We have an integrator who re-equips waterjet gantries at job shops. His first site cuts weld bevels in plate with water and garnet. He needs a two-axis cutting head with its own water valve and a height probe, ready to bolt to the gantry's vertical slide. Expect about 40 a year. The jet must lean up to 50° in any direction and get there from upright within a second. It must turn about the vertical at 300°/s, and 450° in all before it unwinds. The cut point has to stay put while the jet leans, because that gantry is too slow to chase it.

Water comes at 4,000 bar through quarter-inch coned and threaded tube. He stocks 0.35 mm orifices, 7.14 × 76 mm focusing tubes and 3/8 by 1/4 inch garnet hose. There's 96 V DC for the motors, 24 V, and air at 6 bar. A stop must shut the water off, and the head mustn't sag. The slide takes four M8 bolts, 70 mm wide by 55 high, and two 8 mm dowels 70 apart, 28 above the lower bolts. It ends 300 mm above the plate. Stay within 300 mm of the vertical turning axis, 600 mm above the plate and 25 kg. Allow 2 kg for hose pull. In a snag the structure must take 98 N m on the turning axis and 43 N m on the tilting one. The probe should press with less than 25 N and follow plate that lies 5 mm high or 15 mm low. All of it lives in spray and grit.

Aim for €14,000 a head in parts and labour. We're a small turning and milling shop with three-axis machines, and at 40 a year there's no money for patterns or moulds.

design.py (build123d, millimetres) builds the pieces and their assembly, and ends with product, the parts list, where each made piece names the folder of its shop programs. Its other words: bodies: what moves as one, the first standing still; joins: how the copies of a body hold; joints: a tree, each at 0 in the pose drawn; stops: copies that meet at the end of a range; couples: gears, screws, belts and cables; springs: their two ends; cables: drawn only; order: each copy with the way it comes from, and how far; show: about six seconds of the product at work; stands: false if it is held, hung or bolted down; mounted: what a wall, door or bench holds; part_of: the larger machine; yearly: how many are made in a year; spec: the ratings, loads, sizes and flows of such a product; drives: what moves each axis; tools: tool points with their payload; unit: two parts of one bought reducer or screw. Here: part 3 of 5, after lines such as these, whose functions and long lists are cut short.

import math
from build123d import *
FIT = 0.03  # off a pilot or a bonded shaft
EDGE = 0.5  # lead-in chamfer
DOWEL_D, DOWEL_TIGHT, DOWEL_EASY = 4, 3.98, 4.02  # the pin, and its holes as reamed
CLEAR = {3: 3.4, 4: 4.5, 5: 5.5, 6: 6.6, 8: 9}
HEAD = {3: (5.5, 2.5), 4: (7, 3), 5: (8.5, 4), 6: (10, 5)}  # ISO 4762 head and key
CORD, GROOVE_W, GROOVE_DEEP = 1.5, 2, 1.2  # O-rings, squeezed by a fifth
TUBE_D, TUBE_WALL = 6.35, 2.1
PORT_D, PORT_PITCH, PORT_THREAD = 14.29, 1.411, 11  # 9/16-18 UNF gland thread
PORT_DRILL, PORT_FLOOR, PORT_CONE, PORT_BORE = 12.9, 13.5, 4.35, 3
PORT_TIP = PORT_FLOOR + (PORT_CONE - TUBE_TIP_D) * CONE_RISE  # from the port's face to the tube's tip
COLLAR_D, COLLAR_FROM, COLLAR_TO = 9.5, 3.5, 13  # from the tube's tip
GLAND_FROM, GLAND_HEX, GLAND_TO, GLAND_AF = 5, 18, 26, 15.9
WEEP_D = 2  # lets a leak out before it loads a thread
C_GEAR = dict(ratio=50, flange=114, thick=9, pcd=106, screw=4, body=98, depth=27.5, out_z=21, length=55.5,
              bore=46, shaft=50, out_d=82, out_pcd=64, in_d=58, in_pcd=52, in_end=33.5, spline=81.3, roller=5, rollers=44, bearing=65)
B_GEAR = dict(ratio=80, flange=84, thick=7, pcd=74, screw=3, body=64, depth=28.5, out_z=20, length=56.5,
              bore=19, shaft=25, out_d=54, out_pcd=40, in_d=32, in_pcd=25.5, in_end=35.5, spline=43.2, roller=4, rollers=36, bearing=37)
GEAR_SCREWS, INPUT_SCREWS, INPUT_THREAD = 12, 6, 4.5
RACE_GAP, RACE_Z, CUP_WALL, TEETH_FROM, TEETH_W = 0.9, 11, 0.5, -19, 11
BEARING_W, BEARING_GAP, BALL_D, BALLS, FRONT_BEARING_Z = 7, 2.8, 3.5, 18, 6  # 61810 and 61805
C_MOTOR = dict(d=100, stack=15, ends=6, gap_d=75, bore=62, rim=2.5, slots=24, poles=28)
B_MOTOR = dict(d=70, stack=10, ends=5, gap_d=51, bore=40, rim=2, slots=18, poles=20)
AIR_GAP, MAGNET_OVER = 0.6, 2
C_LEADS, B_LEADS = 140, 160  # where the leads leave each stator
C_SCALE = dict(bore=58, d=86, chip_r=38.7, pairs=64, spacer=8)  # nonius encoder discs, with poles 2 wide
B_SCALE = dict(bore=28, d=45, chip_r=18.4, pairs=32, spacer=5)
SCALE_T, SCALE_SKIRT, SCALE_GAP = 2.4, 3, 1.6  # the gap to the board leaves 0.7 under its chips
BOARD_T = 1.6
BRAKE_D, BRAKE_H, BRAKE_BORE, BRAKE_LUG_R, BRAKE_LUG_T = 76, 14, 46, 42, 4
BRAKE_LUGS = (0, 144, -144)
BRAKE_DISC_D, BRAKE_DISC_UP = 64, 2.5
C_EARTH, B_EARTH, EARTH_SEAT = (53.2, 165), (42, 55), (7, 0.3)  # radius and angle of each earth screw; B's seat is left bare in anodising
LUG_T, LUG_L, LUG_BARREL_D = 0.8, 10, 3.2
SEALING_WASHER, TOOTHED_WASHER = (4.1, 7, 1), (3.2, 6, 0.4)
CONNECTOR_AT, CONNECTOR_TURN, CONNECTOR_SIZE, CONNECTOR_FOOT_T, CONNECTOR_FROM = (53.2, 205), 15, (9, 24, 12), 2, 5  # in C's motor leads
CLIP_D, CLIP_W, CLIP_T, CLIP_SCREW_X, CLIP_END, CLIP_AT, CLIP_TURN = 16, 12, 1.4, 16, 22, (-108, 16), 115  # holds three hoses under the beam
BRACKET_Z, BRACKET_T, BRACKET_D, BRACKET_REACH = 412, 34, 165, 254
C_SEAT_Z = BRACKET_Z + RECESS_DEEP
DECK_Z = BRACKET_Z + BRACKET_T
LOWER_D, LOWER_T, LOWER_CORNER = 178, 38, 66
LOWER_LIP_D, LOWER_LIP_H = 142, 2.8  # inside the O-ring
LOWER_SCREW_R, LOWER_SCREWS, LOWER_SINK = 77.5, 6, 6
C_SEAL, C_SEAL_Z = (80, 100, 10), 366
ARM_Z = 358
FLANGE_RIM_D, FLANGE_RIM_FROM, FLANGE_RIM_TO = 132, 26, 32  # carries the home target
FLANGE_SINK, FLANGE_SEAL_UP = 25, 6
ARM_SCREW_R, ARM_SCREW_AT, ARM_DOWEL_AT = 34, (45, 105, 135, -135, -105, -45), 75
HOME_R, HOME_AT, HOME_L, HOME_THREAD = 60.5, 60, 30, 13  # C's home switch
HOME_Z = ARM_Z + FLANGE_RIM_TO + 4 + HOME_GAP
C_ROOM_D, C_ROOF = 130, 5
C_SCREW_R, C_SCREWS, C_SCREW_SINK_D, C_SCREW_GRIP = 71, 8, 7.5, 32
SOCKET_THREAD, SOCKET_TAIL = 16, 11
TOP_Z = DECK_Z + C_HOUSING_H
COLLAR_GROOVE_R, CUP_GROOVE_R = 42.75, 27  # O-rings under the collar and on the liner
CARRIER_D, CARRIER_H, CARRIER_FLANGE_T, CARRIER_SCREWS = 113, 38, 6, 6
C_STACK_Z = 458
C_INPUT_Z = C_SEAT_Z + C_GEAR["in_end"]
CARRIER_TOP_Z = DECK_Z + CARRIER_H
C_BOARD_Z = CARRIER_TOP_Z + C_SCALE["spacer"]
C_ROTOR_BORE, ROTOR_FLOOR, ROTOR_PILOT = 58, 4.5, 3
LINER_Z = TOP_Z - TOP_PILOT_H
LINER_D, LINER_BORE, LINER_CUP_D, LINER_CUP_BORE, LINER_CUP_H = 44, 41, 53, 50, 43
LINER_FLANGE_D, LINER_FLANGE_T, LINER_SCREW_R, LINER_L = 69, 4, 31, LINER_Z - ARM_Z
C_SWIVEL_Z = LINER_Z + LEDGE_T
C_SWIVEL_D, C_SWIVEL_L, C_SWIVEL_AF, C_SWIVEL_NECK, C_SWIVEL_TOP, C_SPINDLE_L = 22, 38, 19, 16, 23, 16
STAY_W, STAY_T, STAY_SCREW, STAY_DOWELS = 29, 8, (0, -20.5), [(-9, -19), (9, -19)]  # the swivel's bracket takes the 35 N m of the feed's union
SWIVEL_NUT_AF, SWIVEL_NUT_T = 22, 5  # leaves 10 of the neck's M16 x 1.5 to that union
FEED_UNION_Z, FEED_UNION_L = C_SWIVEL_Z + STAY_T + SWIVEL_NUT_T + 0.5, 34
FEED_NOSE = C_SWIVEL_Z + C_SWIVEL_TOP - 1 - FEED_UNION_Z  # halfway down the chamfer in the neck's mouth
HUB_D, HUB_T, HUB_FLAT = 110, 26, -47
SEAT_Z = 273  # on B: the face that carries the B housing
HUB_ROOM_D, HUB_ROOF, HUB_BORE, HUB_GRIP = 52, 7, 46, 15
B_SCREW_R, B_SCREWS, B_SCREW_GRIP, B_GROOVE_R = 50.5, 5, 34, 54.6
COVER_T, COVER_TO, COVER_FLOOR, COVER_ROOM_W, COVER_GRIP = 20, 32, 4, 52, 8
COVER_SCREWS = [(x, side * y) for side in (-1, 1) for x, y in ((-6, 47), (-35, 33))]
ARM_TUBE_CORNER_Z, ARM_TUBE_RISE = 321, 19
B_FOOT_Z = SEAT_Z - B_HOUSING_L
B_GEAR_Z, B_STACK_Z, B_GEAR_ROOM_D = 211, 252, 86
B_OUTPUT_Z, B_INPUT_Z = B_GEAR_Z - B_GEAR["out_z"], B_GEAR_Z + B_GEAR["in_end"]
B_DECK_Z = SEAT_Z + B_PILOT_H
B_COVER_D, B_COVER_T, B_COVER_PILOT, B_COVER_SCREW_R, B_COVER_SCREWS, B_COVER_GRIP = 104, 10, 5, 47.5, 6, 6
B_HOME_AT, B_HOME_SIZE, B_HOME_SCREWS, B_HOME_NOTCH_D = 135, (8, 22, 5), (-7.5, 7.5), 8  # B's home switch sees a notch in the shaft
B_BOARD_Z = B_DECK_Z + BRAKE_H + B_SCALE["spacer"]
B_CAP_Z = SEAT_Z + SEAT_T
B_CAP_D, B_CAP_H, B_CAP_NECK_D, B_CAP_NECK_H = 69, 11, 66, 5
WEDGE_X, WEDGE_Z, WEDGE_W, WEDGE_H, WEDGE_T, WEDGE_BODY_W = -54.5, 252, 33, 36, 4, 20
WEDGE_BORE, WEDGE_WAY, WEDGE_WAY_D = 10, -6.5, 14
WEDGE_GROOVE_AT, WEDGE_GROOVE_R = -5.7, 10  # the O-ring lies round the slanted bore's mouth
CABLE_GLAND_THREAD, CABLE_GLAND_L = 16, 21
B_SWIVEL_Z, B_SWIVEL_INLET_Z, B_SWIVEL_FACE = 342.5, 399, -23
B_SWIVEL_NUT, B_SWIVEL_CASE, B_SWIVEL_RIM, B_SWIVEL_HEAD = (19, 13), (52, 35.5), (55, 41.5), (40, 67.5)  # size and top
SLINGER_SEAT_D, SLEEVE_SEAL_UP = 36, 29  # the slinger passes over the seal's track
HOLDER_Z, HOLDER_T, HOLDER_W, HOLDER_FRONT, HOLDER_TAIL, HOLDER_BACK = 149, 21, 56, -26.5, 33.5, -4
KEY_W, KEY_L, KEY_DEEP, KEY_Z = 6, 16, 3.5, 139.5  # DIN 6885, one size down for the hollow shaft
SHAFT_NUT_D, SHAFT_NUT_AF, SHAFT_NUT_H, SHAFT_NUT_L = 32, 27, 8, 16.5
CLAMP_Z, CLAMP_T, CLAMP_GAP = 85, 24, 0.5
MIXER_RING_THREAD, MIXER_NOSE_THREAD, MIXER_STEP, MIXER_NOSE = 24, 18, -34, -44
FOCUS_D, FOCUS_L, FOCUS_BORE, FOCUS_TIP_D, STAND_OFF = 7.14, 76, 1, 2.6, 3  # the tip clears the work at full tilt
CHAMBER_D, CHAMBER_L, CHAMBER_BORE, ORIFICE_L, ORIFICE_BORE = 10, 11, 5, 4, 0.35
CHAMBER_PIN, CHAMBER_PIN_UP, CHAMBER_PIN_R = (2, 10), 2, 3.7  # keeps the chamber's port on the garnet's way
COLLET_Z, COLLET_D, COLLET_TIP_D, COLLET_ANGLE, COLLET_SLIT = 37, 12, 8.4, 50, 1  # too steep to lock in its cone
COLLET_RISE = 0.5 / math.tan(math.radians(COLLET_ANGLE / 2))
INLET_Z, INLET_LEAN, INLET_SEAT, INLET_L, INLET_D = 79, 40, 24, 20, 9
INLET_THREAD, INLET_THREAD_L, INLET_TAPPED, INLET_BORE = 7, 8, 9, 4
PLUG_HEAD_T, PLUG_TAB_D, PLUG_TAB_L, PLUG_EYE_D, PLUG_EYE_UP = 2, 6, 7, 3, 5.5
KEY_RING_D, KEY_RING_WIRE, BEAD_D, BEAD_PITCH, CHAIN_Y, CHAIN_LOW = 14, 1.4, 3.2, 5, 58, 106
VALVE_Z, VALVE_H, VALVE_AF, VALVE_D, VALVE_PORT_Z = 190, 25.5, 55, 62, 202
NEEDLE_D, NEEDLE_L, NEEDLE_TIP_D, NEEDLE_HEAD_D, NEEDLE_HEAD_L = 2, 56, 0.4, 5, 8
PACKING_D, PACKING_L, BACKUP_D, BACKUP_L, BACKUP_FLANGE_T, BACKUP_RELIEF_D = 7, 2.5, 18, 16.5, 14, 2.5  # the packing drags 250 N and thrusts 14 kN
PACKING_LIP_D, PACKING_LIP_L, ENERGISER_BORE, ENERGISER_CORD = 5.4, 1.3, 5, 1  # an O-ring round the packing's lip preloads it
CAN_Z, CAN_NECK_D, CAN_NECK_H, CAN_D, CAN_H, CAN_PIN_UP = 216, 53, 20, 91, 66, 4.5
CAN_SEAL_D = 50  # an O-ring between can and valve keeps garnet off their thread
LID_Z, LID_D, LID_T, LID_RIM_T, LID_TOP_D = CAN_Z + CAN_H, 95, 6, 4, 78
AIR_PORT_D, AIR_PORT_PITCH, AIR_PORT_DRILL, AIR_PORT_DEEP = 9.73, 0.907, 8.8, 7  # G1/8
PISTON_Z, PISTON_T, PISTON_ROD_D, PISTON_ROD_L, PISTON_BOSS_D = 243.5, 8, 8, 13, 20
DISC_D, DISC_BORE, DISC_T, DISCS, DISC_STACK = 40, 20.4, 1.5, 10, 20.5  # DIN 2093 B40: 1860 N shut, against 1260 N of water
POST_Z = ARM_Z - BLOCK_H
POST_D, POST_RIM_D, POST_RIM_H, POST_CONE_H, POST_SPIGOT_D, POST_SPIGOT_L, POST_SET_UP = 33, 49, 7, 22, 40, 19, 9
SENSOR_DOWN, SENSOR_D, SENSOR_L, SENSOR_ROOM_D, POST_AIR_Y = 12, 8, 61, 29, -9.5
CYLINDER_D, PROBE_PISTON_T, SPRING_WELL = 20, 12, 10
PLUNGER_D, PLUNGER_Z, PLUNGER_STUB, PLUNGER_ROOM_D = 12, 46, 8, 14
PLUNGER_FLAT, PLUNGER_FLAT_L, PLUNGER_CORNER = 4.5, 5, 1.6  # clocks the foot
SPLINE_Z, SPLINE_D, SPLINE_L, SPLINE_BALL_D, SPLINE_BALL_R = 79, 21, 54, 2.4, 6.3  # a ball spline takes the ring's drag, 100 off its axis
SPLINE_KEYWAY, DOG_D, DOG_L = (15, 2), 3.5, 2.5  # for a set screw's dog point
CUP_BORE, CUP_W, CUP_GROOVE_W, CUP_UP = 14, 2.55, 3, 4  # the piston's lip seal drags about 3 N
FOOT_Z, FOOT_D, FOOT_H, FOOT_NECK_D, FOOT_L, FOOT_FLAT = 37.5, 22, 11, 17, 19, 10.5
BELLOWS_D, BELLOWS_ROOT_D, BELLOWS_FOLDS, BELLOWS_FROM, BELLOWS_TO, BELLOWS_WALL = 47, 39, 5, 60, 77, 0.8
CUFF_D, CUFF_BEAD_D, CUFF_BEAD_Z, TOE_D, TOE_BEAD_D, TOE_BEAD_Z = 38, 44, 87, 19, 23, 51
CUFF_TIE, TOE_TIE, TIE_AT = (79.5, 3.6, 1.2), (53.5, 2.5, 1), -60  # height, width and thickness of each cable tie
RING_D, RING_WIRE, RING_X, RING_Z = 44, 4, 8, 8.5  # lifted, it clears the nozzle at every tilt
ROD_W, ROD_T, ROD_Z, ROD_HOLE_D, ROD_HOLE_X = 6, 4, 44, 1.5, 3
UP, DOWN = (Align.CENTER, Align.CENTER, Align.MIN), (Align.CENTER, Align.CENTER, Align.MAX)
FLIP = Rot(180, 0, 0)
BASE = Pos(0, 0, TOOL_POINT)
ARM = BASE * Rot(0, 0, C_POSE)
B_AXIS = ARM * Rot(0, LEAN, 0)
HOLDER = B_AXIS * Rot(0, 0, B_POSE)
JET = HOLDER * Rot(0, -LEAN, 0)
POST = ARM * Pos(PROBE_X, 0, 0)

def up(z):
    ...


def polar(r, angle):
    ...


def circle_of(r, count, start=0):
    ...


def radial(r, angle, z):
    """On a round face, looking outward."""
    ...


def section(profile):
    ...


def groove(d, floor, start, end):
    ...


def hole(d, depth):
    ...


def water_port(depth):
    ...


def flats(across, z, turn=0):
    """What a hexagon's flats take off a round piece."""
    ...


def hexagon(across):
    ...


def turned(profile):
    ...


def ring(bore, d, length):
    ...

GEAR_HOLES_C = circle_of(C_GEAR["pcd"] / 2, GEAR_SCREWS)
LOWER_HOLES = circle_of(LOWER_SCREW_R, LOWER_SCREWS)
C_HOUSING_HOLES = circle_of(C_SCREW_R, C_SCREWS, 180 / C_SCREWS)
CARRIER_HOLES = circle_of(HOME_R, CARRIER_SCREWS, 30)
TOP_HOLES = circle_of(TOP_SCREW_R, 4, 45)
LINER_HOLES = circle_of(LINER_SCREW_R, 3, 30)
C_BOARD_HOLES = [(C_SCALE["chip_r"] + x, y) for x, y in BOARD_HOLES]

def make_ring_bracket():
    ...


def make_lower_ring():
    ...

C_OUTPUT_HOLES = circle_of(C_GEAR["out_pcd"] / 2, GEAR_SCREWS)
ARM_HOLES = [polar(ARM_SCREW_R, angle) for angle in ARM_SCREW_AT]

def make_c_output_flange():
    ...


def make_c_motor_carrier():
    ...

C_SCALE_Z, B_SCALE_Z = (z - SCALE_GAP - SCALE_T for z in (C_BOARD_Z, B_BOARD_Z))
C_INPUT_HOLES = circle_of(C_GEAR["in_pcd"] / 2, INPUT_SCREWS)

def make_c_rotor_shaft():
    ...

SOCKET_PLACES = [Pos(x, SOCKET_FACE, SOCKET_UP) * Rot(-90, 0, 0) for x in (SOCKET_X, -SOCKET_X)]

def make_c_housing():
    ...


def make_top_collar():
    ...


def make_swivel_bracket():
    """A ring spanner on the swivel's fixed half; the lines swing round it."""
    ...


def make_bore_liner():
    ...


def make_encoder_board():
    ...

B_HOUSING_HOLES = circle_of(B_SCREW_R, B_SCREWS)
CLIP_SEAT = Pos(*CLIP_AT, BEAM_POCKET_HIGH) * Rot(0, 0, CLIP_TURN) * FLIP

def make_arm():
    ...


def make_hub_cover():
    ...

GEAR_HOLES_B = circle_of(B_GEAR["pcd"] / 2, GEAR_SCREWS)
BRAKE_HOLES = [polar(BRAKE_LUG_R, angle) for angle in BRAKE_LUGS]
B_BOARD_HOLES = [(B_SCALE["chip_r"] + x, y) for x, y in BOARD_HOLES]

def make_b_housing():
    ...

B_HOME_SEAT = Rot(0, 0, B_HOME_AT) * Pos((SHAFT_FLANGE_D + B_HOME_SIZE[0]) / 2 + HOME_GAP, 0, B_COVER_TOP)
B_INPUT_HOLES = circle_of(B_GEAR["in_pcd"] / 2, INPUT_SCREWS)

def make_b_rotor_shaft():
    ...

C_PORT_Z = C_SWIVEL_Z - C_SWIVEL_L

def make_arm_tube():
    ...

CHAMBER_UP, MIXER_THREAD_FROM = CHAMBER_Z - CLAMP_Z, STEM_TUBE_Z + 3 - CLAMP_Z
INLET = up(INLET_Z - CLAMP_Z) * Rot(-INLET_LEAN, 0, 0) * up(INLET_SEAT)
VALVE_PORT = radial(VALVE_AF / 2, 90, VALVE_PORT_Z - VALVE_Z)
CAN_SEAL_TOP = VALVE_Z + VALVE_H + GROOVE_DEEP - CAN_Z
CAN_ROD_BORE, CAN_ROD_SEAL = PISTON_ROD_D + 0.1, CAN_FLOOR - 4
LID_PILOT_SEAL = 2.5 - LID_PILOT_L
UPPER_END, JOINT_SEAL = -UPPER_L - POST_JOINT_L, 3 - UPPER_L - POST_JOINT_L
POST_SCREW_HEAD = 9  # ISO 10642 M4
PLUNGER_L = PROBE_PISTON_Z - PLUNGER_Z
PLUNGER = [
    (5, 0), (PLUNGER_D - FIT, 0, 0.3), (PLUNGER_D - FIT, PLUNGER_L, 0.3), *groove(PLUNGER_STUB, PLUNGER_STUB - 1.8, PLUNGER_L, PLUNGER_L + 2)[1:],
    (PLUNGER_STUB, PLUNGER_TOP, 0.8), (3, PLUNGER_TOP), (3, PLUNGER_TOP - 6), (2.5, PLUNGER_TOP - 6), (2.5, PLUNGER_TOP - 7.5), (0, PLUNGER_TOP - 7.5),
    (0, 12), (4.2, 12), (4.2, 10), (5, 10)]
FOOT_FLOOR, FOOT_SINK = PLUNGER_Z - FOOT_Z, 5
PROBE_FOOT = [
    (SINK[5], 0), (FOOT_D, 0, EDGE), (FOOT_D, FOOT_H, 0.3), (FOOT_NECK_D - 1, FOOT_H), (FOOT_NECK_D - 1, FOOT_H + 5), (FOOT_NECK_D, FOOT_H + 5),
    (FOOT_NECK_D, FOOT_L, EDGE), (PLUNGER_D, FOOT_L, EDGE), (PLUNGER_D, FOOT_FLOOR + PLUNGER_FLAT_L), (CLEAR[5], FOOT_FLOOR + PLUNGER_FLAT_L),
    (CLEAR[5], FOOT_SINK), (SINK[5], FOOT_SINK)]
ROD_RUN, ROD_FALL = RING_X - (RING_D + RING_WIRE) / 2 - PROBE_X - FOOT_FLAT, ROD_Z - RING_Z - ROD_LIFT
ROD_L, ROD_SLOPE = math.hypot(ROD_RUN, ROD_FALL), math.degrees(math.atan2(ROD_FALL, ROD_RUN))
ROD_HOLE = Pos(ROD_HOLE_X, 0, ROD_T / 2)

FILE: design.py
def make_probe_foot():
    with BuildPart() as foot:
        revolve(section(PROBE_FOOT), Axis.Z)
        with BuildSketch(Plane.XY.offset(FOOT_FLOOR)) as keyed:  # takes the plunger's flat
            Circle(PLUNGER_D / 2)
            with Locations((PLUNGER_FLAT, 0)):
                Rectangle(PLUNGER_D, PLUNGER_D, align=(Align.MIN, Align.CENTER), mode=Mode.SUBTRACT)
            fillet([v for v in keyed.vertices() if v.X > 0], PLUNGER_CORNER)
        extrude(amount=PLUNGER_FLAT_L, mode=Mode.SUBTRACT)
        with Locations((FOOT_FLAT, 0)):  # flat for the rod's weld
            Box(FOOT_D, FOOT_D, FOOT_L, align=(Align.MIN, Align.CENTER, Align.MIN), mode=Mode.SUBTRACT)
    return foot.part


def make_probe_rod():
    mitre = ROD_T / 2 * ROD_FALL / ROD_RUN
    with BuildPart() as rod:
        with BuildSketch(Plane.XZ):
            Polygon((mitre, -ROD_T / 2), (ROD_L + mitre, -ROD_T / 2), (ROD_L - mitre, ROD_T / 2), (-mitre, ROD_T / 2), align=None)
        extrude(amount=ROD_W / 2, both=True)
        with Locations(ROD_HOLE):
            hole(ROD_HOLE_D, ROD_T)
    return rod.part


def make_probe_ring():
    with BuildPart() as hoop:
        Torus(RING_D / 2, RING_WIRE / 2)
    return hoop.part


# ================================================================ bought parts
def socket(key, depth):
    with BuildPart() as tool:
        extrude(hexagon(key), amount=-depth)
    return tool.part


def cap_screw(size, length):
    head, key = HEAD[size]
    with BuildPart() as screw:
        revolve(section([(0, -length), (size, -length, 0.12 * size), (size, 0), (head, 0), (head, size, 0.1 * size), (0, size)]), Axis.Z)
        with Locations(up(size)):
            add(socket(key, 0.55 * size), mode=Mode.SUBTRACT)
    return screw.part


def set_screw(size, length):
    with BuildPart() as screw:
        revolve(section([(0, -length), (size, -length, 0.075 * size), (size, 0), (0, 0)]), Axis.Z)
        add(socket(size / 2, size / 2), mode=Mode.SUBTRACT)
    return screw.part


def make_spline_screw():
    length = (POST_D - SPLINE_D) / 2 + SPLINE_KEYWAY[1]
    with BuildPart() as screw:
        revolve(section([(0, -length), (DOG_D, -length, 0.2), (DOG_D, DOG_L - length), (5, DOG_L - length, 0.4), (5, 0), (0, 0)]), Axis.Z)
        add(socket(2.5, 2.5), mode=Mode.SUBTRACT)
    return screw.part


def make_post_screw():
    with BuildPart() as screw:
        revolve(section([(0, -8), (4, -8, 0.4), (4, (4 - POST_SCREW_HEAD) / 2), (POST_SCREW_HEAD, 0), (0, 0)]), Axis.Z)
        add(socket(2.5, 1.8), mode=Mode.SUBTRACT)
    return screw.part


def dowel_pin(d, length):
    return turned([(0, 0), (d, 0, d / 10), (d, length, d / 10), (0, length)])


def o_ring(bore, cord=CORD):
    with BuildPart() as seal:
        Torus((bore + cord) / 2, cord / 2)
    return seal.part


def make_stem_seal():
    """The lip looks down, to the water."""
    return turned([(NEEDLE_D, 0), (PACKING_LIP_D, 0), (PACKING_LIP_D, PACKING_LIP_L), (PACKING_D, PACKING_LIP_L), (PACKING_D, PACKING_L), (NEEDLE_D, PACKING_L)])


def shaft_seal(bore, d, width):
    """The lip and its spring look up, to the grease; the dust lip looks down."""
    return turned([(bore, 0), (d, 0, 0.4), (d, width), (d - 3, width), (d - 3, 2), (bore + 5, 2), (bore + 5, width - 2), (bore, width - 2.5), (bore + 1.5, 1.5)])


def make_cup_seal():
    inner, outer = CUP_BORE - 0.4, CYLINDER_D + 0.4
    return turned([(CUP_BORE + 0.2, 0), (CYLINDER_D - 0.4, 0), (outer, CUP_W), (outer - 1.4, CUP_W), (outer - 2.6, 1.2), (inner + 2.6, 1.2), (inner + 1.4, CUP_W), (inner, CUP_W)])


def circular_spline(g):
    """The reducer's fixed gear, with the wall that carries the rear rotor bearing."""
    wall, room = BEARING_W - g["depth"], g["spline"] + 8
    return turned([
        (g["bearing"], -g["depth"]), (g["body"], -g["depth"], 0.8), (g["body"], 0), (room, 0), *groove(room, g["spline"] + 0.6, TEETH_FROM + TEETH_W, TEETH_FROM)[:3],
        (room, TEETH_FROM), (room, wall), (g["bearing"], wall)])


def flexspline(g):
    inside = g["spline"] - 2 * CUP_WALL
    return turned([(inside, TEETH_FROM), (g["spline"], TEETH_FROM), (g["spline"], 2), (g["shaft"] + 4, 2), (g["shaft"] + 4, -1), (g["shaft"] + 10, -1),
                   (g["shaft"] + 10, 2 - CUP_WALL), (inside, 2 - CUP_WALL)])


def wave_generator(g):
    """The cam and its thin bearing, on the hollow input shaft."""
    end, cam = g["length"] - g["in_end"], g["spline"] - 2 * CUP_WALL - 0.4
    with BuildPart() as shaft:
        revolve(section([
            (g["bore"], -g["in_end"]), (g["in_d"], -g["in_end"]), (g["in_d"], -g["depth"] - 0.4), (g["shaft"], -g["depth"] - 0.4),
            *groove(g["shaft"], cam, TEETH_FROM + 1, TEETH_FROM + TEETH_W - 1), (g["shaft"], end, EDGE), (g["bore"], end, EDGE)]), Axis.Z)
        with Locations(up(-g["in_end"]) * FLIP):
            with PolarLocations(g["in_pcd"] / 2, INPUT_SCREWS):
                hole(3, INPUT_THREAD)
    return shaft.part


def raceway(g, side):
    """One half of the crossed rollers' square way: 1 in the outer ring, -1 in the inner."""
    race, half = g["out_d"] + RACE_GAP / 2, g["roller"] / math.sqrt(2)
    lip, mouth = race + side * RACE_GAP / 2, half - RACE_GAP / 4
    return [(lip, RACE_Z + side * mouth), (race + side * 2 * half, RACE_Z), (lip, RACE_Z - side * mouth)]


def output_bearing_outer(g):
    bore = g["out_d"] + RACE_GAP
    with BuildPart() as outer:
        revolve(section([
            (bore, 0), (g["flange"], 0), (g["flange"], g["thick"]), (g["body"], g["thick"]), (g["body"], g["out_z"] - 1, 0.8), (bore, g["out_z"] - 1),
            *raceway(g, 1)]), Axis.Z)
        with Locations(up(g["thick"])):
            with PolarLocations(g["pcd"] / 2, GEAR_SCREWS):
                hole(g["screw"] + 0.5, g["thick"])
    return outer.part


def output_bearing_inner(g):
    """Also the reducer's output flange; it carries the front rotor bearing."""
    bore, shoulder = g["shaft"] + 5, FRONT_BEARING_Z + BEARING_W
    with BuildPart() as inner:
        revolve(section([
            (g["bearing"], 2), (g["out_d"], 2, EDGE), *raceway(g, -1), (g["out_d"], g["out_z"], EDGE), (bore, g["out_z"]), (bore, shoulder),
            (g["bearing"], shoulder)]), Axis.Z)
        with Locations(up(g["out_z"])):
            with PolarLocations(g["out_pcd"] / 2, GEAR_SCREWS):
                hole(g["screw"], 1.5 * g["screw"])
    return inner.part


def crossed_rollers(g):
    race, size = (g["out_d"] + RACE_GAP / 2) / 2, g["roller"] - 0.25
    with BuildPart() as rollers:
        Cylinder(race + 0.15, 1)
        Cylinder(race - 0.15, 1, mode=Mode.SUBTRACT)
        with Locations([Rot(0, 0, 360 * k / g["rollers"]) * Pos(race, 0) * Rot(0, 45 + 90 * k, 0) for k in range(g["rollers"])]):
            Cylinder(size / 2, size)
    return rollers.part


def rotor_bearing_outer(g):
    with BuildPart() as outer:
        Cylinder(g["bearing"] / 2, BEARING_W, align=UP)
        Cylinder((g["bearing"] + g["shaft"]) / 4 + BEARING_GAP / 2, BEARING_W, align=UP, mode=Mode.SUBTRACT)
        with Locations([(x, y, BEARING_W / 2) for x, y in circle_of((g["bearing"] + g["shaft"]) / 4, BALLS, 10)]):
            Sphere(BALL_D / 2)
    return outer.part


def rotor_bearing_inner(g):
    with BuildPart() as inner:
        Cylinder((g["bearing"] + g["shaft"]) / 4 - BEARING_GAP / 2, BEARING_W, align=UP)
        Cylinder(g["shaft"] / 2, BEARING_W, align=UP, mode=Mode.SUBTRACT)
        with Locations(up(BEARING_W / 2)):
            Torus((g["bearing"] + g["shaft"]) / 4, BALL_D / 2 + 0.05, mode=Mode.SUBTRACT)
    return inner.part


def lead_radius(m):
    return (m["d"] / 2 - m["rim"] + m["gap_d"] / 2 + 1.3) / 2


def stator(m):
    """Stack and potted end windings; the leads leave at +x."""
    outer, inner, top = m["d"] - 2 * m["rim"], m["gap_d"] + 2.6, m["stack"] + m["ends"]
    with BuildPart() as stack:
        revolve(section([
            (inner, -m["ends"], 1.5), (outer, -m["ends"], 1.5), (outer, 0), (m["d"], 0), (m["d"], m["stack"]), (outer, m["stack"]),
            (outer, top, 1.5), (inner, top, 1.5), (inner, m["stack"]), (m["gap_d"], m["stack"]), (m["gap_d"], 0), (inner, 0)]), Axis.Z)
        with PolarLocations(m["gap_d"] / 2, m["slots"]):  # slot mouths
            Box(2.4, 1.2, m["stack"], align=UP, mode=Mode.SUBTRACT)
        with Locations((lead_radius(m), 0, top)):
            Box(3, 8, 6, align=UP)
    return stack.part


def rotor(m):
    d, length = m["gap_d"] - 2 * AIR_GAP, m["stack"] + 2 * MAGNET_OVER
    with BuildPart() as magnets:
        Cylinder(d / 2, length, align=UP)
        Cylinder(m["bore"] / 2, length, align=UP, mode=Mode.SUBTRACT)
        with PolarLocations(d / 2, m["poles"]):  # between the magnets
            Box(5, 0.5, length, align=UP, mode=Mode.SUBTRACT)
    return magnets.part


def encoder_disc(scale, motor):
    """A steel carrier with two magnetised tracks on its face; its skirt centres it on the rotor shaft."""
    hub = motor["bore"]
    return turned([(scale["bore"], 0), (hub, 0), (hub, -SCALE_SKIRT, 0.3), (hub + 3, -SCALE_SKIRT), (hub + 3, 0), (scale["d"], 0),
                   (scale["d"], SCALE_T), (scale["bore"], SCALE_T)])


BRAKE_THREAD = 7


def make_brake_magnet():
    with BuildPart() as brake:
        revolve(section([
            (BRAKE_BORE, 0), (BRAKE_D, 0), (BRAKE_D, BRAKE_H, EDGE), (BRAKE_BORE, BRAKE_H),
            *groove(BRAKE_BORE, BRAKE_DISC_D + 1, BRAKE_DISC_UP + 2.2, BRAKE_DISC_UP - 0.2)]), Axis.Z)
        for angle in BRAKE_LUGS:
            with BuildSketch():
                with Locations(Rot(0, 0, angle) * Pos(BRAKE_LUG_R - 1.5, 0)):
                    SlotCenterToCenter(3, 7)
            extrude(amount=BRAKE_LUG_T)
        with Locations([(x, y, BRAKE_LUG_T) for x, y in BRAKE_HOLES]):
            hole(CLEAR[3], BRAKE_LUG_T)
        with Locations([(x, y, BRAKE_H) for x, y in B_BOARD_HOLES]):
            hole(3, BRAKE_THREAD)
    return brake.part


def make_brake_disc():
    return turned([(B_MOTOR["bore"], 0), (BRAKE_BORE - 1, 0), *groove(BRAKE_BORE - 1, BRAKE_DISC_D, BRAKE_DISC_UP, BRAKE_DISC_UP + 2), (BRAKE_BORE - 1, 10), (B_MOTOR["bore"], 10)])


def make_home_switch():
    return turned([(0, 0), (5, 0, 0.3), (5, HOME_L, 0.3), (0, HOME_L)])


def make_flat_switch():
    """It looks out of its long side, along -x."""
    with BuildPart() as switch:
        Box(*B_HOME_SIZE, align=UP)
        with Locations([(0.5, y, B_HOME_SIZE[2]) for y in B_HOME_SCREWS]):
            hole(CLEAR[3], B_HOME_SIZE[2])
    return switch.part


def make_earth_lug():
    """The barrel points along +y."""
    with BuildPart() as lug:
        with BuildSketch():
            Circle(2.75)
            Rectangle(3, 6, align=(Align.CENTER, Align.MIN))
            Circle(1.6, mode=Mode.SUBTRACT)
        extrude(amount=LUG_T)
        with BuildSketch(Plane.XZ.offset(-LUG_L)):
            with Locations((0, LUG_BARREL_D / 2 + 0.2)):
                Circle(LUG_BARREL_D / 2)
        extrude(amount=LUG_L - 5)
    return lug.part


def make_motor_connector():
    """Both halves, latched, on their mounting foot"""
    width, length, _ = CONNECTOR_SIZE
    with BuildPart() as connector:
        with BuildSketch():
            Circle(width / 2)
            Rectangle(width, CONNECTOR_FROM, align=(Align.CENTER, Align.MIN))
            Circle(CLEAR[3] / 2, mode=Mode.SUBTRACT)
        extrude(amount=CONNECTOR_FOOT_T)
        with Locations((0, CONNECTOR_FROM + length / 2)):
            Box(*CONNECTOR_SIZE, align=UP)
        with Locations((0, CONNECTOR_FROM + length / 2, CONNECTOR_SIZE[2])):  # latch
            Box(3, length / 2, 1.5, align=UP)
    return connector.part


CLIP_UP, CLIP_GRIP = CLIP_D / 2 + CLIP_T, 2 * CLIP_T


def make_hose_clip():
    with BuildPart() as clip:
        with BuildSketch(Plane.XZ):
            Rectangle(CLIP_END, CLIP_GRIP, align=(Align.MIN, Align.MIN))
            with Locations((0, CLIP_UP)):
                Circle(CLIP_UP)
                Circle(CLIP_D / 2, mode=Mode.SUBTRACT)
        extrude(amount=CLIP_W / 2, both=True)
        with Locations((CLIP_SCREW_X, 0, CLIP_GRIP)):
            hole(5.3, CLIP_GRIP)
    return clip.part


def make_lead_bush():
    """Pushed into its hole; it grips the home switch's lead."""
    return turned([(2.3, -CARRIER_FLANGE_T), (CLEAR[4] + 0.3, -CARRIER_FLANGE_T, EDGE), (CLEAR[4] + 0.3, 0), (7, 0), (7, 1.5, EDGE), (2.3, 1.5)])


def make_panel_plug():
    with BuildPart() as plug:
        revolve(section([(0, -SOCKET_TAIL), (11, -SOCKET_TAIL), (11, -8), (SOCKET_THREAD, -8), (SOCKET_THREAD, 0), (19.5, 0), (19.5, 4, EDGE),
                         (12, 4), (12, 15, EDGE), (9, 15), (9, 6), (0, 6)]), Axis.Z)
        extrude(flats(18, 0), amount=4, mode=Mode.SUBTRACT)
        with Locations((0, 4.2, 6)):
            Box(1.5, 1.5, 8, align=UP)
        with Locations(up(6)):
            with PolarLocations(2.5, 4, start_angle=45):
                Cylinder(0.5, 6, align=UP)
    return plug.part


def make_breather():
    with BuildPart() as breather:
        revolve(section([(5, -6), (AIR_PORT_D, -6, EDGE), (AIR_PORT_D, 0), (13.8, 0, EDGE), (13.8, 4, EDGE), (10, 4), (10, 5.5, 1), (0, 5.5), (0, 3), (5, 3)]), Axis.Z)
        extrude(flats(12, 0), amount=4, mode=Mode.SUBTRACT)
    return breather.part


def make_air_fitting():
    return turned([(2.5, -4), (5, -4), (5, 0), (8, 0), (8, 12, EDGE), (6, 12), (6, 13), (7.5, 13), (7.5, 14), (4, 14), (4, 3), (2.5, 3)])


def make_c_swivel_body():
    foot, neck = C_SPINDLE_L + 0.3 - C_SWIVEL_L, STAY_T - 0.3
    with BuildPart() as body:
        revolve(section([(PORT_BORE, -10), (12, -10), (12, foot), (C_SWIVEL_D, foot, EDGE), (C_SWIVEL_D, neck, 1), (C_SWIVEL_NECK, neck),
                         (C_SWIVEL_NECK, C_SWIVEL_TOP, 1), (PORT_BORE, C_SWIVEL_TOP, 2)]), Axis.Z)
        extrude(flats(C_SWIVEL_AF, 0), amount=neck, mode=Mode.SUBTRACT)
    return body.part


def make_c_swivel_spindle():
    with BuildPart() as spindle:
        revolve(section([(0, 0), (C_SWIVEL_D - 1, 0, EDGE), (C_SWIVEL_D - 1, C_SPINDLE_L), (11.9, C_SPINDLE_L), (11.9, C_SWIVEL_L - 10), (0, C_SWIVEL_L - 10)]), Axis.Z)
        extrude(flats(19, 0), amount=10, mode=Mode.SUBTRACT)
        with Locations(FLIP):
            water_port(C_SWIVEL_L)
    return spindle.part


def make_swivel_nut():
    with BuildPart() as nut:
        revolve(section([(C_SWIVEL_NECK, 0), (25, 0, EDGE), (25, SWIVEL_NUT_T, EDGE), (C_SWIVEL_NECK, SWIVEL_NUT_T)]), Axis.Z)
        extrude(flats(SWIVEL_NUT_AF, 0), amount=SWIVEL_NUT_T, mode=Mode.SUBTRACT)
    return nut.part


def make_feed_union():
    """Its nose meets the mouth of the swivel's neck in a line."""
    floor = FEED_NOSE + 1.55
    with BuildPart() as union:
        revolve(section([(C_SWIVEL_NECK, 0), (25, 0, EDGE), (25, FEED_UNION_L, EDGE), (0, FEED_UNION_L), (0, FEED_NOSE), (5, FEED_NOSE), (8, floor),
                         (C_SWIVEL_NECK, floor)]), Axis.Z)
        extrude(flats(SWIVEL_NUT_AF, 0), amount=FEED_UNION_L, mode=Mode.SUBTRACT)
        with Locations(up(FEED_UNION_L)):
            water_port(FEED_UNION_L)
    return union.part


B_SWIVEL_INLET = Pos(B_SWIVEL_FACE, 0, B_SWIVEL_INLET_Z - B_SWIVEL_Z) * Rot(0, -90, 0)
B_SPINDLE_D, B_SPINDLE_L = 18, 40


def make_b_swivel_body():
    (case, case_top), (rim, rim_top), (head, top), foot = B_SWIVEL_CASE, B_SWIVEL_RIM, B_SWIVEL_HEAD, B_SWIVEL_NUT[1] + 0.5
    with BuildPart() as body:
        revolve(section([
            (B_SPINDLE_D + 0.1, foot), (case, foot, EDGE), (case, case_top), (rim, case_top, EDGE), (rim, rim_top, EDGE), (head - 3, rim_top), (head - 3, rim_top + 1.5),
            (head, rim_top + 1.5), (head, top, EDGE), (0, top), (0, top - 9), (PORT_BORE, top - 9), (PORT_BORE, B_SPINDLE_L), (B_SPINDLE_D + 0.1, B_SPINDLE_L)]), Axis.Z)
        with BuildSketch(Plane.XY.offset(rim_top + 1.5)):  # boss of the inlet
            Polygon((0, 13), (-15, 13), (B_SWIVEL_FACE, 9), (B_SWIVEL_FACE, -9), (-15, -13), (0, -13), align=None)
            Circle(10, mode=Mode.SUBTRACT)
        extrude(amount=top - rim_top - 2)
        with Locations(Rot(0, 0, 20) * up(foot)):  # spanner flats
            with PolarLocations(case / 2, 2):
                Box(6, case, 11, align=UP, mode=Mode.SUBTRACT)
        with Locations(B_SWIVEL_INLET):
            water_port(-B_SWIVEL_FACE)
        with Locations(radial(head / 2, -126, top - 11)):  # weep hole
            hole(WEEP_D, 4)
        with BuildSketch(Plane(radial(rim / 2, -84, case_top))):  # weep slot
            SlotOverall(8, WEEP_D, rotation=90)
        extrude(amount=-4, mode=Mode.SUBTRACT)
    return body.part

def make_b_swivel_spindle():
    across, length = B_SWIVEL_NUT
    with BuildPart() as spindle:
        revolve(section([(0, 0), (across + 3, 0, 1), (across + 3, length), (B_SPINDLE_D, length), (B_SPINDLE_D, B_SPINDLE_L), (0, B_SPINDLE_L)]), Axis.Z)
        extrude(flats(across, 0), amount=length, mode=Mode.SUBTRACT)
        with Locations(FLIP):
            water_port(B_SPINDLE_L)
    return spindle.part


def make_tube_collar():
    return turned([(TUBE_D, COLLAR_FROM), (COLLAR_D, COLLAR_FROM), (COLLAR_D, COLLAR_TO), (TUBE_D, COLLAR_TO)])


def make_tube_gland():
    with BuildPart() as gland:
        revolve(section([(COLLAR_D + 0.2, GLAND_FROM), (PORT_D, GLAND_FROM, 0.8), (PORT_D, GLAND_HEX), (18.2, GLAND_HEX, 0.8), (18.2, GLAND_TO, 1),
                         (TUBE_D + 0.15, GLAND_TO), (TUBE_D + 0.15, COLLAR_TO), (COLLAR_D + 0.2, COLLAR_TO)]), Axis.Z)
        extrude(flats(GLAND_AF, GLAND_HEX), amount=GLAND_TO - GLAND_HEX, mode=Mode.SUBTRACT)
    return gland.part


GLAND_INSERT_D, GLAND_INSERT_L, GLAND_INSERT_UP = 13, 9, 9


def make_cable_gland():
    with BuildPart() as gland:
        revolve(section([(WEDGE_BORE, -6), (CABLE_GLAND_THREAD, -6), (CABLE_GLAND_THREAD, 0), (22, 0), (22, 4, EDGE), (17, 4), (17, 7), (22, 7, EDGE),
                         (22, 16, EDGE), (19, 16), (19, CABLE_GLAND_L, 3), (WEDGE_BORE, CABLE_GLAND_L),
                         *groove(WEDGE_BORE, GLAND_INSERT_D, GLAND_INSERT_UP + GLAND_INSERT_L, GLAND_INSERT_UP)]), Axis.Z)
        extrude(flats(20, 0), amount=16, mode=Mode.SUBTRACT)
    return gland.part


def make_shaft_key():
    with BuildPart() as key:
        with BuildSketch(Plane.YZ):
            SlotOverall(KEY_L, KEY_W, rotation=90)
        extrude(amount=KEY_W)
    return key.part


def make_focusing_tube():
    return turned([(FOCUS_BORE, 0), (FOCUS_TIP_D, 0), (FOCUS_D, 10), (FOCUS_D, FOCUS_L), (CHAMBER_BORE - 1, FOCUS_L), (FOCUS_BORE, FOCUS_L - 8)])


def make_collet():
    """The nozzle nut drives it into its cone, and it closes on the focusing tube."""
    shank = CLAMP_Z + MIXER_NOSE - COLLET_Z
    length = shank + (COLLET_D - COLLET_TIP_D) * COLLET_RISE
    with BuildPart() as collet:
        revolve(section([(FOCUS_D, 0), (COLLET_D, 0, 0.3), (COLLET_D, shank), (COLLET_TIP_D, length), (FOCUS_D, length)]), Axis.Z)
        Box(COLLET_D, COLLET_SLIT, length, align=(Align.MIN, Align.CENTER, Align.MIN), mode=Mode.SUBTRACT)
    return collet.part


def make_mixing_chamber():
    with BuildPart() as chamber:
        revolve(section([(CHAMBER_BORE, 0), (CHAMBER_D - FIT, 0, 0.3), (CHAMBER_D - FIT, CHAMBER_L, 0.3), (2, CHAMBER_L), (2, CHAMBER_L - 2), (CHAMBER_BORE, CHAMBER_L - 3)]), Axis.Z)
        with Locations(up(-CHAMBER_UP) * INLET):
            hole(INLET_BORE, INLET_SEAT - 3)
        with Locations((0, 0.2 - CHAMBER_PIN_R)):  # it seats only with this slot on the pin
            Box(CHAMBER_PIN[0] + 0.2, CHAMBER_D, CHAMBER_PIN_UP + CHAMBER_PIN[0], align=(Align.CENTER, Align.MAX, Align.MIN), mode=Mode.SUBTRACT)
    return chamber.part


def make_orifice():
    return turned([(2, 0), (CHAMBER_D - FIT, 0, 0.3), (CHAMBER_D - FIT, ORIFICE_L, 0.3), (ORIFICE_BORE, ORIFICE_L), (ORIFICE_BORE, ORIFICE_L - 0.5), (2, ORIFICE_L - 1.5)])


def make_needle():
    return turned([(0, 0), (NEEDLE_TIP_D, 0), (NEEDLE_D, (NEEDLE_D - NEEDLE_TIP_D) / 2), (NEEDLE_D, NEEDLE_L - NEEDLE_HEAD_L),
                   (NEEDLE_HEAD_D, NEEDLE_L - NEEDLE_HEAD_L), (NEEDLE_HEAD_D, NEEDLE_L, 0.2), (0, NEEDLE_L)])


def make_disc_springs():
    rise = DISC_STACK / DISCS
    with BuildPart() as stack:
        for k in range(DISCS):
            low, high = (DISC_D, DISC_BORE) if k % 2 == 0 else (DISC_BORE, DISC_D)
            lap = 0.05 * (k > 0)
            revolve(section([(low, k * rise - lap), (high, (k + 1) * rise - DISC_T), (high, (k + 1) * rise), (low, k * rise + DISC_T)]), Axis.Z)
    return stack.part


SPLINE_ROWS = [(0, side * SPLINE_BALL_R) for side in (-1, 1)]


def make_plunger():
    """The ball spline's shaft, with its two raceways."""
    with BuildPart() as shaft:
        revolve(section(PLUNGER), Axis.Z)
        with Locations([(x, y, PLUNGER_L) for x, y in SPLINE_ROWS]):
            hole(SPLINE_BALL_D + FIT, PLUNGER_L)
        with BuildSketch():  # the flat, with its edges eased
            flat = PLUNGER_FLAT - FIT / 2
            side = [(flat, 3.2), (flat - 0.8, 5.2), (PLUNGER_D, 5.2)]
            Polygon(*side[::-1], *[(x, -y) for x, y in side], align=None)
        extrude(amount=PLUNGER_FLAT_L + EDGE, mode=Mode.SUBTRACT)
    return shaft.part


def make_spline_nut():
    with BuildPart() as nut:
        revolve(section([(PLUNGER_D + 0.1, 0), (SPLINE_D - 0.01, 0, EDGE), (SPLINE_D - 0.01, SPLINE_L, EDGE), (PLUNGER_D + 0.1, SPLINE_L)]), Axis.Z)
        with Locations([(x, y, SPLINE_L / 2) for x, y in SPLINE_ROWS]):
            Cylinder(SPLINE_BALL_D / 2, SPLINE_L - 10)
        with BuildSketch(Plane(radial(SPLINE_D / 2, 0, SPLINE_L / 2))):
            SlotOverall(SPLINE_KEYWAY[0], DOG_D + FIT)
        extrude(amount=-SPLINE_KEYWAY[1], mode=Mode.SUBTRACT)
    return nut.part


def make_sensor_body():
    return turned([(3, -SENSOR_L), (SENSOR_D - 1, -SENSOR_L), (SENSOR_D - 1, -10), (SENSOR_D, -10), (SENSOR_D, 0), (10, 0), (10, 8, EDGE), (0, 8), (0, -14), (3, -14)])


def make_sensor_core():
    return turned([(0, -5), (3, -5), (3, 0), (5, 0), (5, 3), (2.5, 3), (2.5, 46), (0, 46)])


BELLOWS_Z = FOOT_Z + FOOT_H


def make_bellows():
    pitch, wall = (BELLOWS_TO - BELLOWS_FROM) / BELLOWS_FOLDS, BELLOWS_WALL
    cuff, toe = POST_D - 1, FOOT_NECK_D - 0.5  # stretched over post and foot
    starts = [BELLOWS_FROM + k * pitch for k in range(BELLOWS_FOLDS)]
    outside = [p for z in starts for p in ((BELLOWS_ROOT_D, z + 0.15), (BELLOWS_D, z + 0.6, 0.5), (BELLOWS_D, z + pitch - 0.6, 0.5), (BELLOWS_ROOT_D, z + pitch - 0.15))]
    inside = [p for z in starts for p in ((BELLOWS_ROOT_D - 2 * wall, z + 0.15 + wall), (BELLOWS_D - 2 * wall, z + pitch / 2), (BELLOWS_ROOT_D - 2 * wall, z + pitch - 0.15 - wall))]
    profile = [
        (toe - 1, BELLOWS_Z), (TOE_BEAD_D, BELLOWS_Z, 1), (TOE_BEAD_D, TOE_BEAD_Z + 2, 1), (TOE_D, TOE_BEAD_Z + 2), (TOE_D, BELLOWS_FROM - 1), *outside,
        (CUFF_D, BELLOWS_TO + 1), (CUFF_D, CUFF_BEAD_Z - 2.5), (CUFF_BEAD_D, CUFF_BEAD_Z - 2.5, 1.4), (CUFF_BEAD_D, CUFF_BEAD_Z + 2.5, 1.4),
        (POST_D + 3, CUFF_BEAD_Z + 2.5), (POST_D + 3, CUFF_BEAD_Z + 5), (cuff, CUFF_BEAD_Z + 5), *groove(cuff, cuff - 2, CUFF_BEAD_Z + 2, CUFF_BEAD_Z - 2),
        (cuff, BELLOWS_TO + 2), *inside[::-1], (toe, BELLOWS_FROM), (toe, BELLOWS_Z + 5), (toe - 1, BELLOWS_Z + 5)]
    with BuildPart() as bellows:
        revolve(section([(p[0], p[1] - BELLOWS_Z, *p[2:]) for p in profile]), Axis.Z)
        for d, (z, width, thick) in ((CUFF_D, CUFF_TIE), (TOE_D, TOE_TIE)):
            with Locations(up(z - BELLOWS_Z)):
                add(ring(d, d + 2 * thick, width))
            with Locations(radial(d / 2 + thick / 2, TIE_AT, z + width / 2 - BELLOWS_Z)):
                Box(width + 0.8, width + 2, 2.5 * thick, align=UP)
    return bellows.part


def make_key_ring():
    with BuildPart() as hoop:
        Torus((KEY_RING_D - KEY_RING_WIRE) / 2, KEY_RING_WIRE / 2)
    return hoop.part


KEY_RING_R = (KEY_RING_D - KEY_RING_WIRE) / 2
PLUG = up(CLAMP_Z) * INLET * up(INLET_L)
PLUG_RING = PLUG * up(PLUG_EYE_UP) * Rot(-55, 0, 0) * up(KEY_RING_R) * Rot(90, 0, 0)
TUBE_RING = Pos(0, CHAIN_Y, VALVE_PORT_Z - KEY_RING_R + (TUBE_D + KEY_RING_WIRE) / 2) * Rot(90, 0, 0)
CHAIN_EYE_R, CHAIN_SAG = 2.2, Vector(0, CHAIN_Y + 2, CHAIN_LOW)
CHAIN_EYES = [PLUG_RING * Pos(0, KEY_RING_R + 1) * Rot(0, 90, 0), TUBE_RING * Pos(0, -KEY_RING_R - 1) * Rot(0, 0, 180) * Rot(0, 90, 0)]


def make_ball_chain():
    ends = [(eye * Pos(0, CHAIN_EYE_R + 1)).position for eye in CHAIN_EYES]
    with BuildPart() as chain:
        for eye, end in zip(CHAIN_EYES, ends):
            with Locations(eye):
                Torus(CHAIN_EYE_R, 0.4)
            run = CHAIN_SAG - end
            count = round(run.length / BEAD_PITCH)
            with Locations(Plane(end, z_dir=run)):
                Cylinder(0.4, run.length, align=UP)
            with Locations([end + run * (k / count) for k in range(count)]):
                Sphere(BEAD_D / 2)
        with Locations(CHAIN_SAG):
            Sphere(BEAD_D / 2)
    return chain.part


# ================================================================ assembly
C_GEAR_SEAT = up(C_SEAT_Z) * FLIP
B_GEAR_SEAT = up(B_GEAR_Z) * FLIP
HUB_TOP = ARM * up(ARM_Z)
WEDGE = B_AXIS * Pos(WEDGE_X, 0, WEDGE_Z)
CLAMP = JET * up(CLAMP_Z)
B_HOME = B_AXIS * up(B_FOOT_Z) * B_HOME_SEAT
EARTH_SEATS = [frame * Rot(0, 0, angle) * Pos(r, 0, z) for frame, (r, angle), z in ((BASE, C_EARTH, CARRIER_TOP_Z), (B_AXIS, B_EARTH, B_DECK_Z - EARTH_SEAT[1]))]
EARTH_LUGS = [place * up(TOOTHED_WASHER[2]) for place in EARTH_SEATS]
CONNECTOR = BASE * Rot(0, 0, CONNECTOR_AT[1]) * Pos(CONNECTOR_AT[0], 0, CARRIER_TOP_Z) * Rot(0, 0, CONNECTOR_TURN)
C_BOARD, B_BOARD = (frame * Pos(scale["chip_r"], 0, z + BOARD_T) * FLIP for frame, scale, z in ((BASE, C_SCALE, C_BOARD_Z), (B_AXIS, B_SCALE, B_BOARD_Z)))
CLIP = B_AXIS * up(SEAT_Z) * CLIP_SEAT
TUBE_ENDS = [  # each tube's tip, looking back along the tube
    ARM * up(C_PORT_Z + PORT_TIP) * FLIP, B_AXIS * up(B_SWIVEL_Z) * B_SWIVEL_INLET * up(-PORT_TIP),
    HOLDER * up(B_SWIVEL_Z + PORT_TIP) * FLIP, JET * up(VALVE_Z) * VALVE_PORT * up(-PORT_TIP)]
O_RINGS = {  # bore, and where it lies
    "Lower ring seal": (LOWER_LIP_D, BASE * up(C_SEAT_Z - GROOVE_DEEP / 2)),
    "C housing seal": (C_ROOM_D, BASE * up(DECK_Z + GROOVE_DEEP / 2)),
    "Collar seal": (2 * COLLAR_GROOVE_R - CORD, BASE * up(TOP_Z - GROOVE_DEEP / 2)),
    "Cup seal": (2 * CUP_GROOVE_R - CORD, BASE * up(LINER_Z + GROOVE_DEEP / 2)),
    "Liner seal": (LINER_D - 0.5, ARM * up(ARM_Z + FLANGE_SEAL_UP)),
    "B housing seal": (107.5, B_AXIS * up(SEAT_Z + GROOVE_DEEP / 2)),
    "B cover seal": (83, B_AXIS * up(B_FOOT_Z + B_COVER_T + 2.5)),
    "B cap seal": (41, B_AXIS * up(B_CAP_Z - 2.5)),
    "Wedge seal": (2 * WEDGE_GROOVE_R - CORD, WEDGE * Pos(-GROOVE_DEEP / 2, 0, WEDGE_GROOVE_AT) * Rot(0, 90, 0)),
    "Guide seal": (6, B_AXIS * up(B_CAP_Z + B_CAP_H + 2)),
    "Sleeve seal": (24.5, HOLDER * up(HOLDER_Z + SLEEVE_SEAL_UP)),
    "Shaft nut seal": (6, HOLDER * up(HOLDER_Z - HOLDER_T - SHAFT_NUT_H + 4)),
    "Can seal": (CAN_SEAL_D, JET * up(CAN_Z + CAN_SEAL_TOP - GROOVE_DEEP / 2)),
    "Rod seal": (7.5, JET * up(CAN_Z + CAN_ROD_SEAL)),
    "Piston seal": (67, JET * up(PISTON_Z + PISTON_T / 2 + 0.5)),
    "Lid pilot seal": (67, JET * up(LID_Z + LID_PILOT_SEAL)),
    "Lid rim seal": (83, JET * up(LID_Z - 2)),
    "Post seal": (23, POST * up(POST_Z + JOINT_SEAL))}


def seal(name):
    bore, place = O_RINGS[name]
    return place * o_ring(bore)


def downward(frame, points, z):
    """Places of screws that go down through a face at z."""
    return [frame * Pos(x, y, z) for x, y in points]


def upward(frame, points, z):
    return [frame * Pos(x, y, z) * FLIP for x, y in points]


if __name__ == "__main__":
    m3x8, m3x10, m3x12, m3x16 = (cap_screw(3, length) for length in (8, 10, 12, 16))
    m4x6, m4x12, m4x16, m4x40, m4x45 = (cap_screw(4, length) for length in (6, 12, 16, 40, 45))
    m5x10, m5x12, m5x16, m5x25 = (cap_screw(5, length) for length in (10, 12, 16, 25))
    m6x65, board, dowel, panel_plug, key_ring = cap_screw(6, 65), make_encoder_board(), dowel_pin(DOWEL_D, 16), make_panel_plug(), make_key_ring()
    lug, washer, toothed_washer = make_earth_lug(), ring(*SEALING_WASHER), ring(*TOOTHED_WASHER)
    collar, gland, c_spacer, b_spacer = make_tube_collar(), make_tube_gland(), ring(3.2, 6, C_SCALE["spacer"]), ring(3.2, 6, B_SCALE["spacer"])
    assembly = Compound(children=[
        BASE * up(BRACKET_Z) * make_ring_bracket(),  # Ring bracket-1
        BASE * up(BRACKET_Z) * make_lower_ring(),  # Lower ring-1
        *[place * m4x40 for place in upward(BASE, LOWER_HOLES, BRACKET_Z - LOWER_T + LOWER_SINK)],  # Lower ring screw
        seal("Lower ring seal"),  # Lower ring seal-1
        BASE * up(C_SEAL_Z) * shaft_seal(*C_SEAL),  # C shaft seal-1
        BASE * C_GEAR_SEAT * circular_spline(C_GEAR),  # C circular spline-1
        ARM * C_GEAR_SEAT * flexspline(C_GEAR),  # C flexspline-1
        BASE * C_GEAR_SEAT * wave_generator(C_GEAR),  # C wave generator-1
        BASE * C_GEAR_SEAT * output_bearing_outer(C_GEAR),  # C output bearing outer ring-1
        BASE * C_GEAR_SEAT * up(RACE_Z) * crossed_rollers(C_GEAR),  # C crossed rollers-1
        ARM * C_GEAR_SEAT * output_bearing_inner(C_GEAR),  # C output bearing inner ring-1
        BASE * C_GEAR_SEAT * up(-C_GEAR["depth"]) * rotor_bearing_outer(C_GEAR),  # C rear bearing outer ring-1
        BASE * C_GEAR_SEAT * up(-C_GEAR["depth"]) * rotor_bearing_inner(C_GEAR),  # C rear bearing inner ring-1
        ARM * C_GEAR_SEAT * up(FRONT_BEARING_Z) * rotor_bearing_outer(C_GEAR),  # C front bearing outer ring-1
        BASE * C_GEAR_SEAT * up(FRONT_BEARING_Z) * rotor_bearing_inner(C_GEAR),  # C front bearing inner ring-1
        *[place * m4x16 for place in upward(BASE, GEAR_HOLES_C, C_SEAT_Z - C_GEAR["thick"])],  # C reducer screw
        BASE * up(DECK_Z) * make_c_motor_carrier(),  # C motor carrier-1
        *[place * m4x16 for place in downward(BASE, CARRIER_HOLES, DECK_Z + CARRIER_FLANGE_T)],  # Carrier screw
        BASE * up(C_STACK_Z) * Rot(0, 0, C_LEADS) * stator(C_MOTOR),  # C stator-1
        BASE * up(C_STACK_Z - MAGNET_OVER) * rotor(C_MOTOR),  # C rotor-1
        BASE * up(C_INPUT_Z) * make_c_rotor_shaft(),  # C rotor shaft-1
        *[place * m3x8 for place in downward(BASE, C_INPUT_HOLES, C_INPUT_Z + ROTOR_FLOOR)],  # C rotor screw
        BASE * up(C_SCALE_Z) * encoder_disc(C_SCALE, C_MOTOR),  # C encoder ring-1
        C_BOARD * board,  # Encoder board-1
        *[place * c_spacer for place in downward(BASE, C_BOARD_HOLES, CARRIER_TOP_Z)],  # C board spacer
        *[place * m3x16 for place in downward(BASE, C_BOARD_HOLES, C_BOARD_Z + BOARD_T)],  # C board screw
        BASE * Pos(*polar(HOME_R, HOME_AT), HOME_Z) * make_home_switch(),  # Home switch-1
        BASE * Pos(*polar(HOME_R, HOME_AT), DECK_Z + CARRIER_FLANGE_T) * make_lead_bush(),  # Lead bush-1
        CONNECTOR * make_motor_connector(),  # C motor connector-1
        CONNECTOR * up(CONNECTOR_FOOT_T) * m3x8,  # Connector screw-1
        *[place * toothed_washer for place in EARTH_SEATS],  # Toothed washer
        *[place * lug for place in EARTH_LUGS],  # Earth lug
        *[place * up(LUG_T) * m3x8 for place in EARTH_LUGS],  # Earth screw
        BASE * up(DECK_Z) * make_c_housing(),  # C housing-1
        *[place * m4x40 for place in downward(BASE, C_HOUSING_HOLES, DECK_Z + C_SCREW_GRIP)],  # C housing screw
        seal("C housing seal"),  # C housing seal-1
        BASE * up(DECK_Z) * SOCKET_PLACES[0] * panel_plug,  # C power plug-1
        BASE * up(DECK_Z) * SOCKET_PLACES[1] * panel_plug,  # C signal plug-1
        BASE * up(TOP_Z) * make_top_collar(),  # Top collar-1
        *[place * m4x12 for place in upward(BASE, TOP_HOLES, TOP_Z - C_ROOF)],  # Collar screw
        seal("Collar seal"),  # Collar seal-1
        seal("Cup seal"),  # Cup seal-1
        BASE * up(LINER_Z) * make_bore_liner(),  # Bore liner-1
        *[place * m3x12 for place in upward(BASE, LINER_HOLES, LINER_Z - LINER_FLANGE_T)],  # Liner screw
        BASE * up(C_SWIVEL_Z) * make_c_swivel_body(),  # C swivel body-1
        BASE * up(C_SWIVEL_Z) * make_swivel_bracket(),  # Swivel bracket-1
        *[place * dowel for place in downward(BASE, STAY_DOWELS, LINER_Z)],  # Bracket dowel
        BASE * Pos(*STAY_SCREW, C_SWIVEL_Z + STAY_T) * m5x16,  # Bracket screw-1
        BASE * up(C_SWIVEL_Z + STAY_T) * make_swivel_nut(),  # Swivel nut-1
        BASE * up(FEED_UNION_Z) * make_feed_union(),  # Feed union-1

        ARM * up(C_PORT_Z) * make_c_swivel_spindle(),  # C swivel spindle-1
        HUB_TOP * make_c_output_flange(),  # C output flange-1
        *[place * m4x16 for place in upward(HUB_TOP, C_OUTPUT_HOLES, FLANGE_SINK)],  # C output screw
        HUB_TOP * Pos(*polar(HOME_R, HOME_AT), FLANGE_RIM_TO) * m4x6,  # Home target screw-1
        seal("Liner seal"),  # Liner seal-1
        HUB_TOP * Pos(*polar(ARM_SCREW_R, ARM_DOWEL_AT), -8) * dowel,  # Arm dowel-1
        B_AXIS * up(SEAT_Z) * make_arm(),  # Arm-1
        *[place * m5x25 for place in upward(HUB_TOP, ARM_HOLES, -HUB_GRIP)],  # Arm screw
        CLIP * make_hose_clip(),  # Hose clip-1
        CLIP * Pos(CLIP_SCREW_X, 0, CLIP_GRIP) * m5x10,  # Clip screw-1
        HUB_TOP * up(-HUB_T) * make_hub_cover(),  # Hub cover-1
        *[place * m4x16 for place in upward(HUB_TOP, COVER_SCREWS, -HUB_T - COVER_GRIP)],  # Hub cover screw
        ARM * up(ARM_TUBE_CORNER_Z) * make_arm_tube(),  # Arm tube-1
        *[place * collar for place in TUBE_ENDS],  # Tube collar
        *[place * gland for place in TUBE_ENDS],  # Tube gland
        B_AXIS * up(SEAT_Z) * make_b_housing(),  # B housing-1
        *[place * washer for place in downward(B_AXIS, B_HOUSING_HOLES, SEAT_Z + B_SCREW_GRIP)],  # Sealing washer
        *[place * m4x45 for place in downward(B_AXIS, B_HOUSING_HOLES, SEAT_Z + B_SCREW_GRIP + SEALING_WASHER[2])],  # B housing screw
        seal("B housing seal"),  # B housing seal-1
        B_AXIS * B_GEAR_SEAT * circular_spline(B_GEAR),  # B circular spline-1
        HOLDER * B_GEAR_SEAT * flexspline(B_GEAR),  # B flexspline-1
        B_AXIS * B_GEAR_SEAT * wave_generator(B_GEAR),  # B wave generator-1
        B_AXIS * B_GEAR_SEAT * output_bearing_outer(B_GEAR),  # B output bearing outer ring-1
        B_AXIS * B_GEAR_SEAT * up(RACE_Z) * crossed_rollers(B_GEAR),  # B crossed rollers-1
        HOLDER * B_GEAR_SEAT * output_bearing_inner(B_GEAR),  # B output bearing inner ring-1
        B_AXIS * B_GEAR_SEAT * up(-B_GEAR["depth"]) * rotor_bearing_outer(B_GEAR),  # B rear bearing outer ring-1
        B_AXIS * B_GEAR_SEAT * up(-B_GEAR["depth"]) * rotor_bearing_inner(B_GEAR),  # B rear bearing inner ring-1
        HOLDER * B_GEAR_SEAT * up(FRONT_BEARING_Z) * rotor_bearing_outer(B_GEAR),  # B front bearing outer ring-1
        B_AXIS * B_GEAR_SEAT * up(FRONT_BEARING_Z) * rotor_bearing_inner(B_GEAR),  # B front bearing inner ring-1
        *[place * m3x12 for place in upward(B_AXIS, GEAR_HOLES_B, B_GEAR_Z - B_GEAR["thick"])],  # B reducer screw
        B_AXIS * up(B_STACK_Z) * Rot(0, 0, B_LEADS) * stator(B_MOTOR),  # B stator-1
        B_AXIS * up(B_STACK_Z - MAGNET_OVER) * rotor(B_MOTOR),  # B rotor-1
        B_AXIS * up(B_INPUT_Z) * make_b_rotor_shaft(),  # B rotor shaft-1
        *[place * m3x8 for place in downward(B_AXIS, B_INPUT_HOLES, B_INPUT_Z + ROTOR_FLOOR)],  # B rotor screw
        B_AXIS * up(B_DECK_Z) * make_brake_magnet(),  # B brake-1
        B_AXIS * up(B_DECK_Z) * make_brake_disc(),  # B brake disc-1
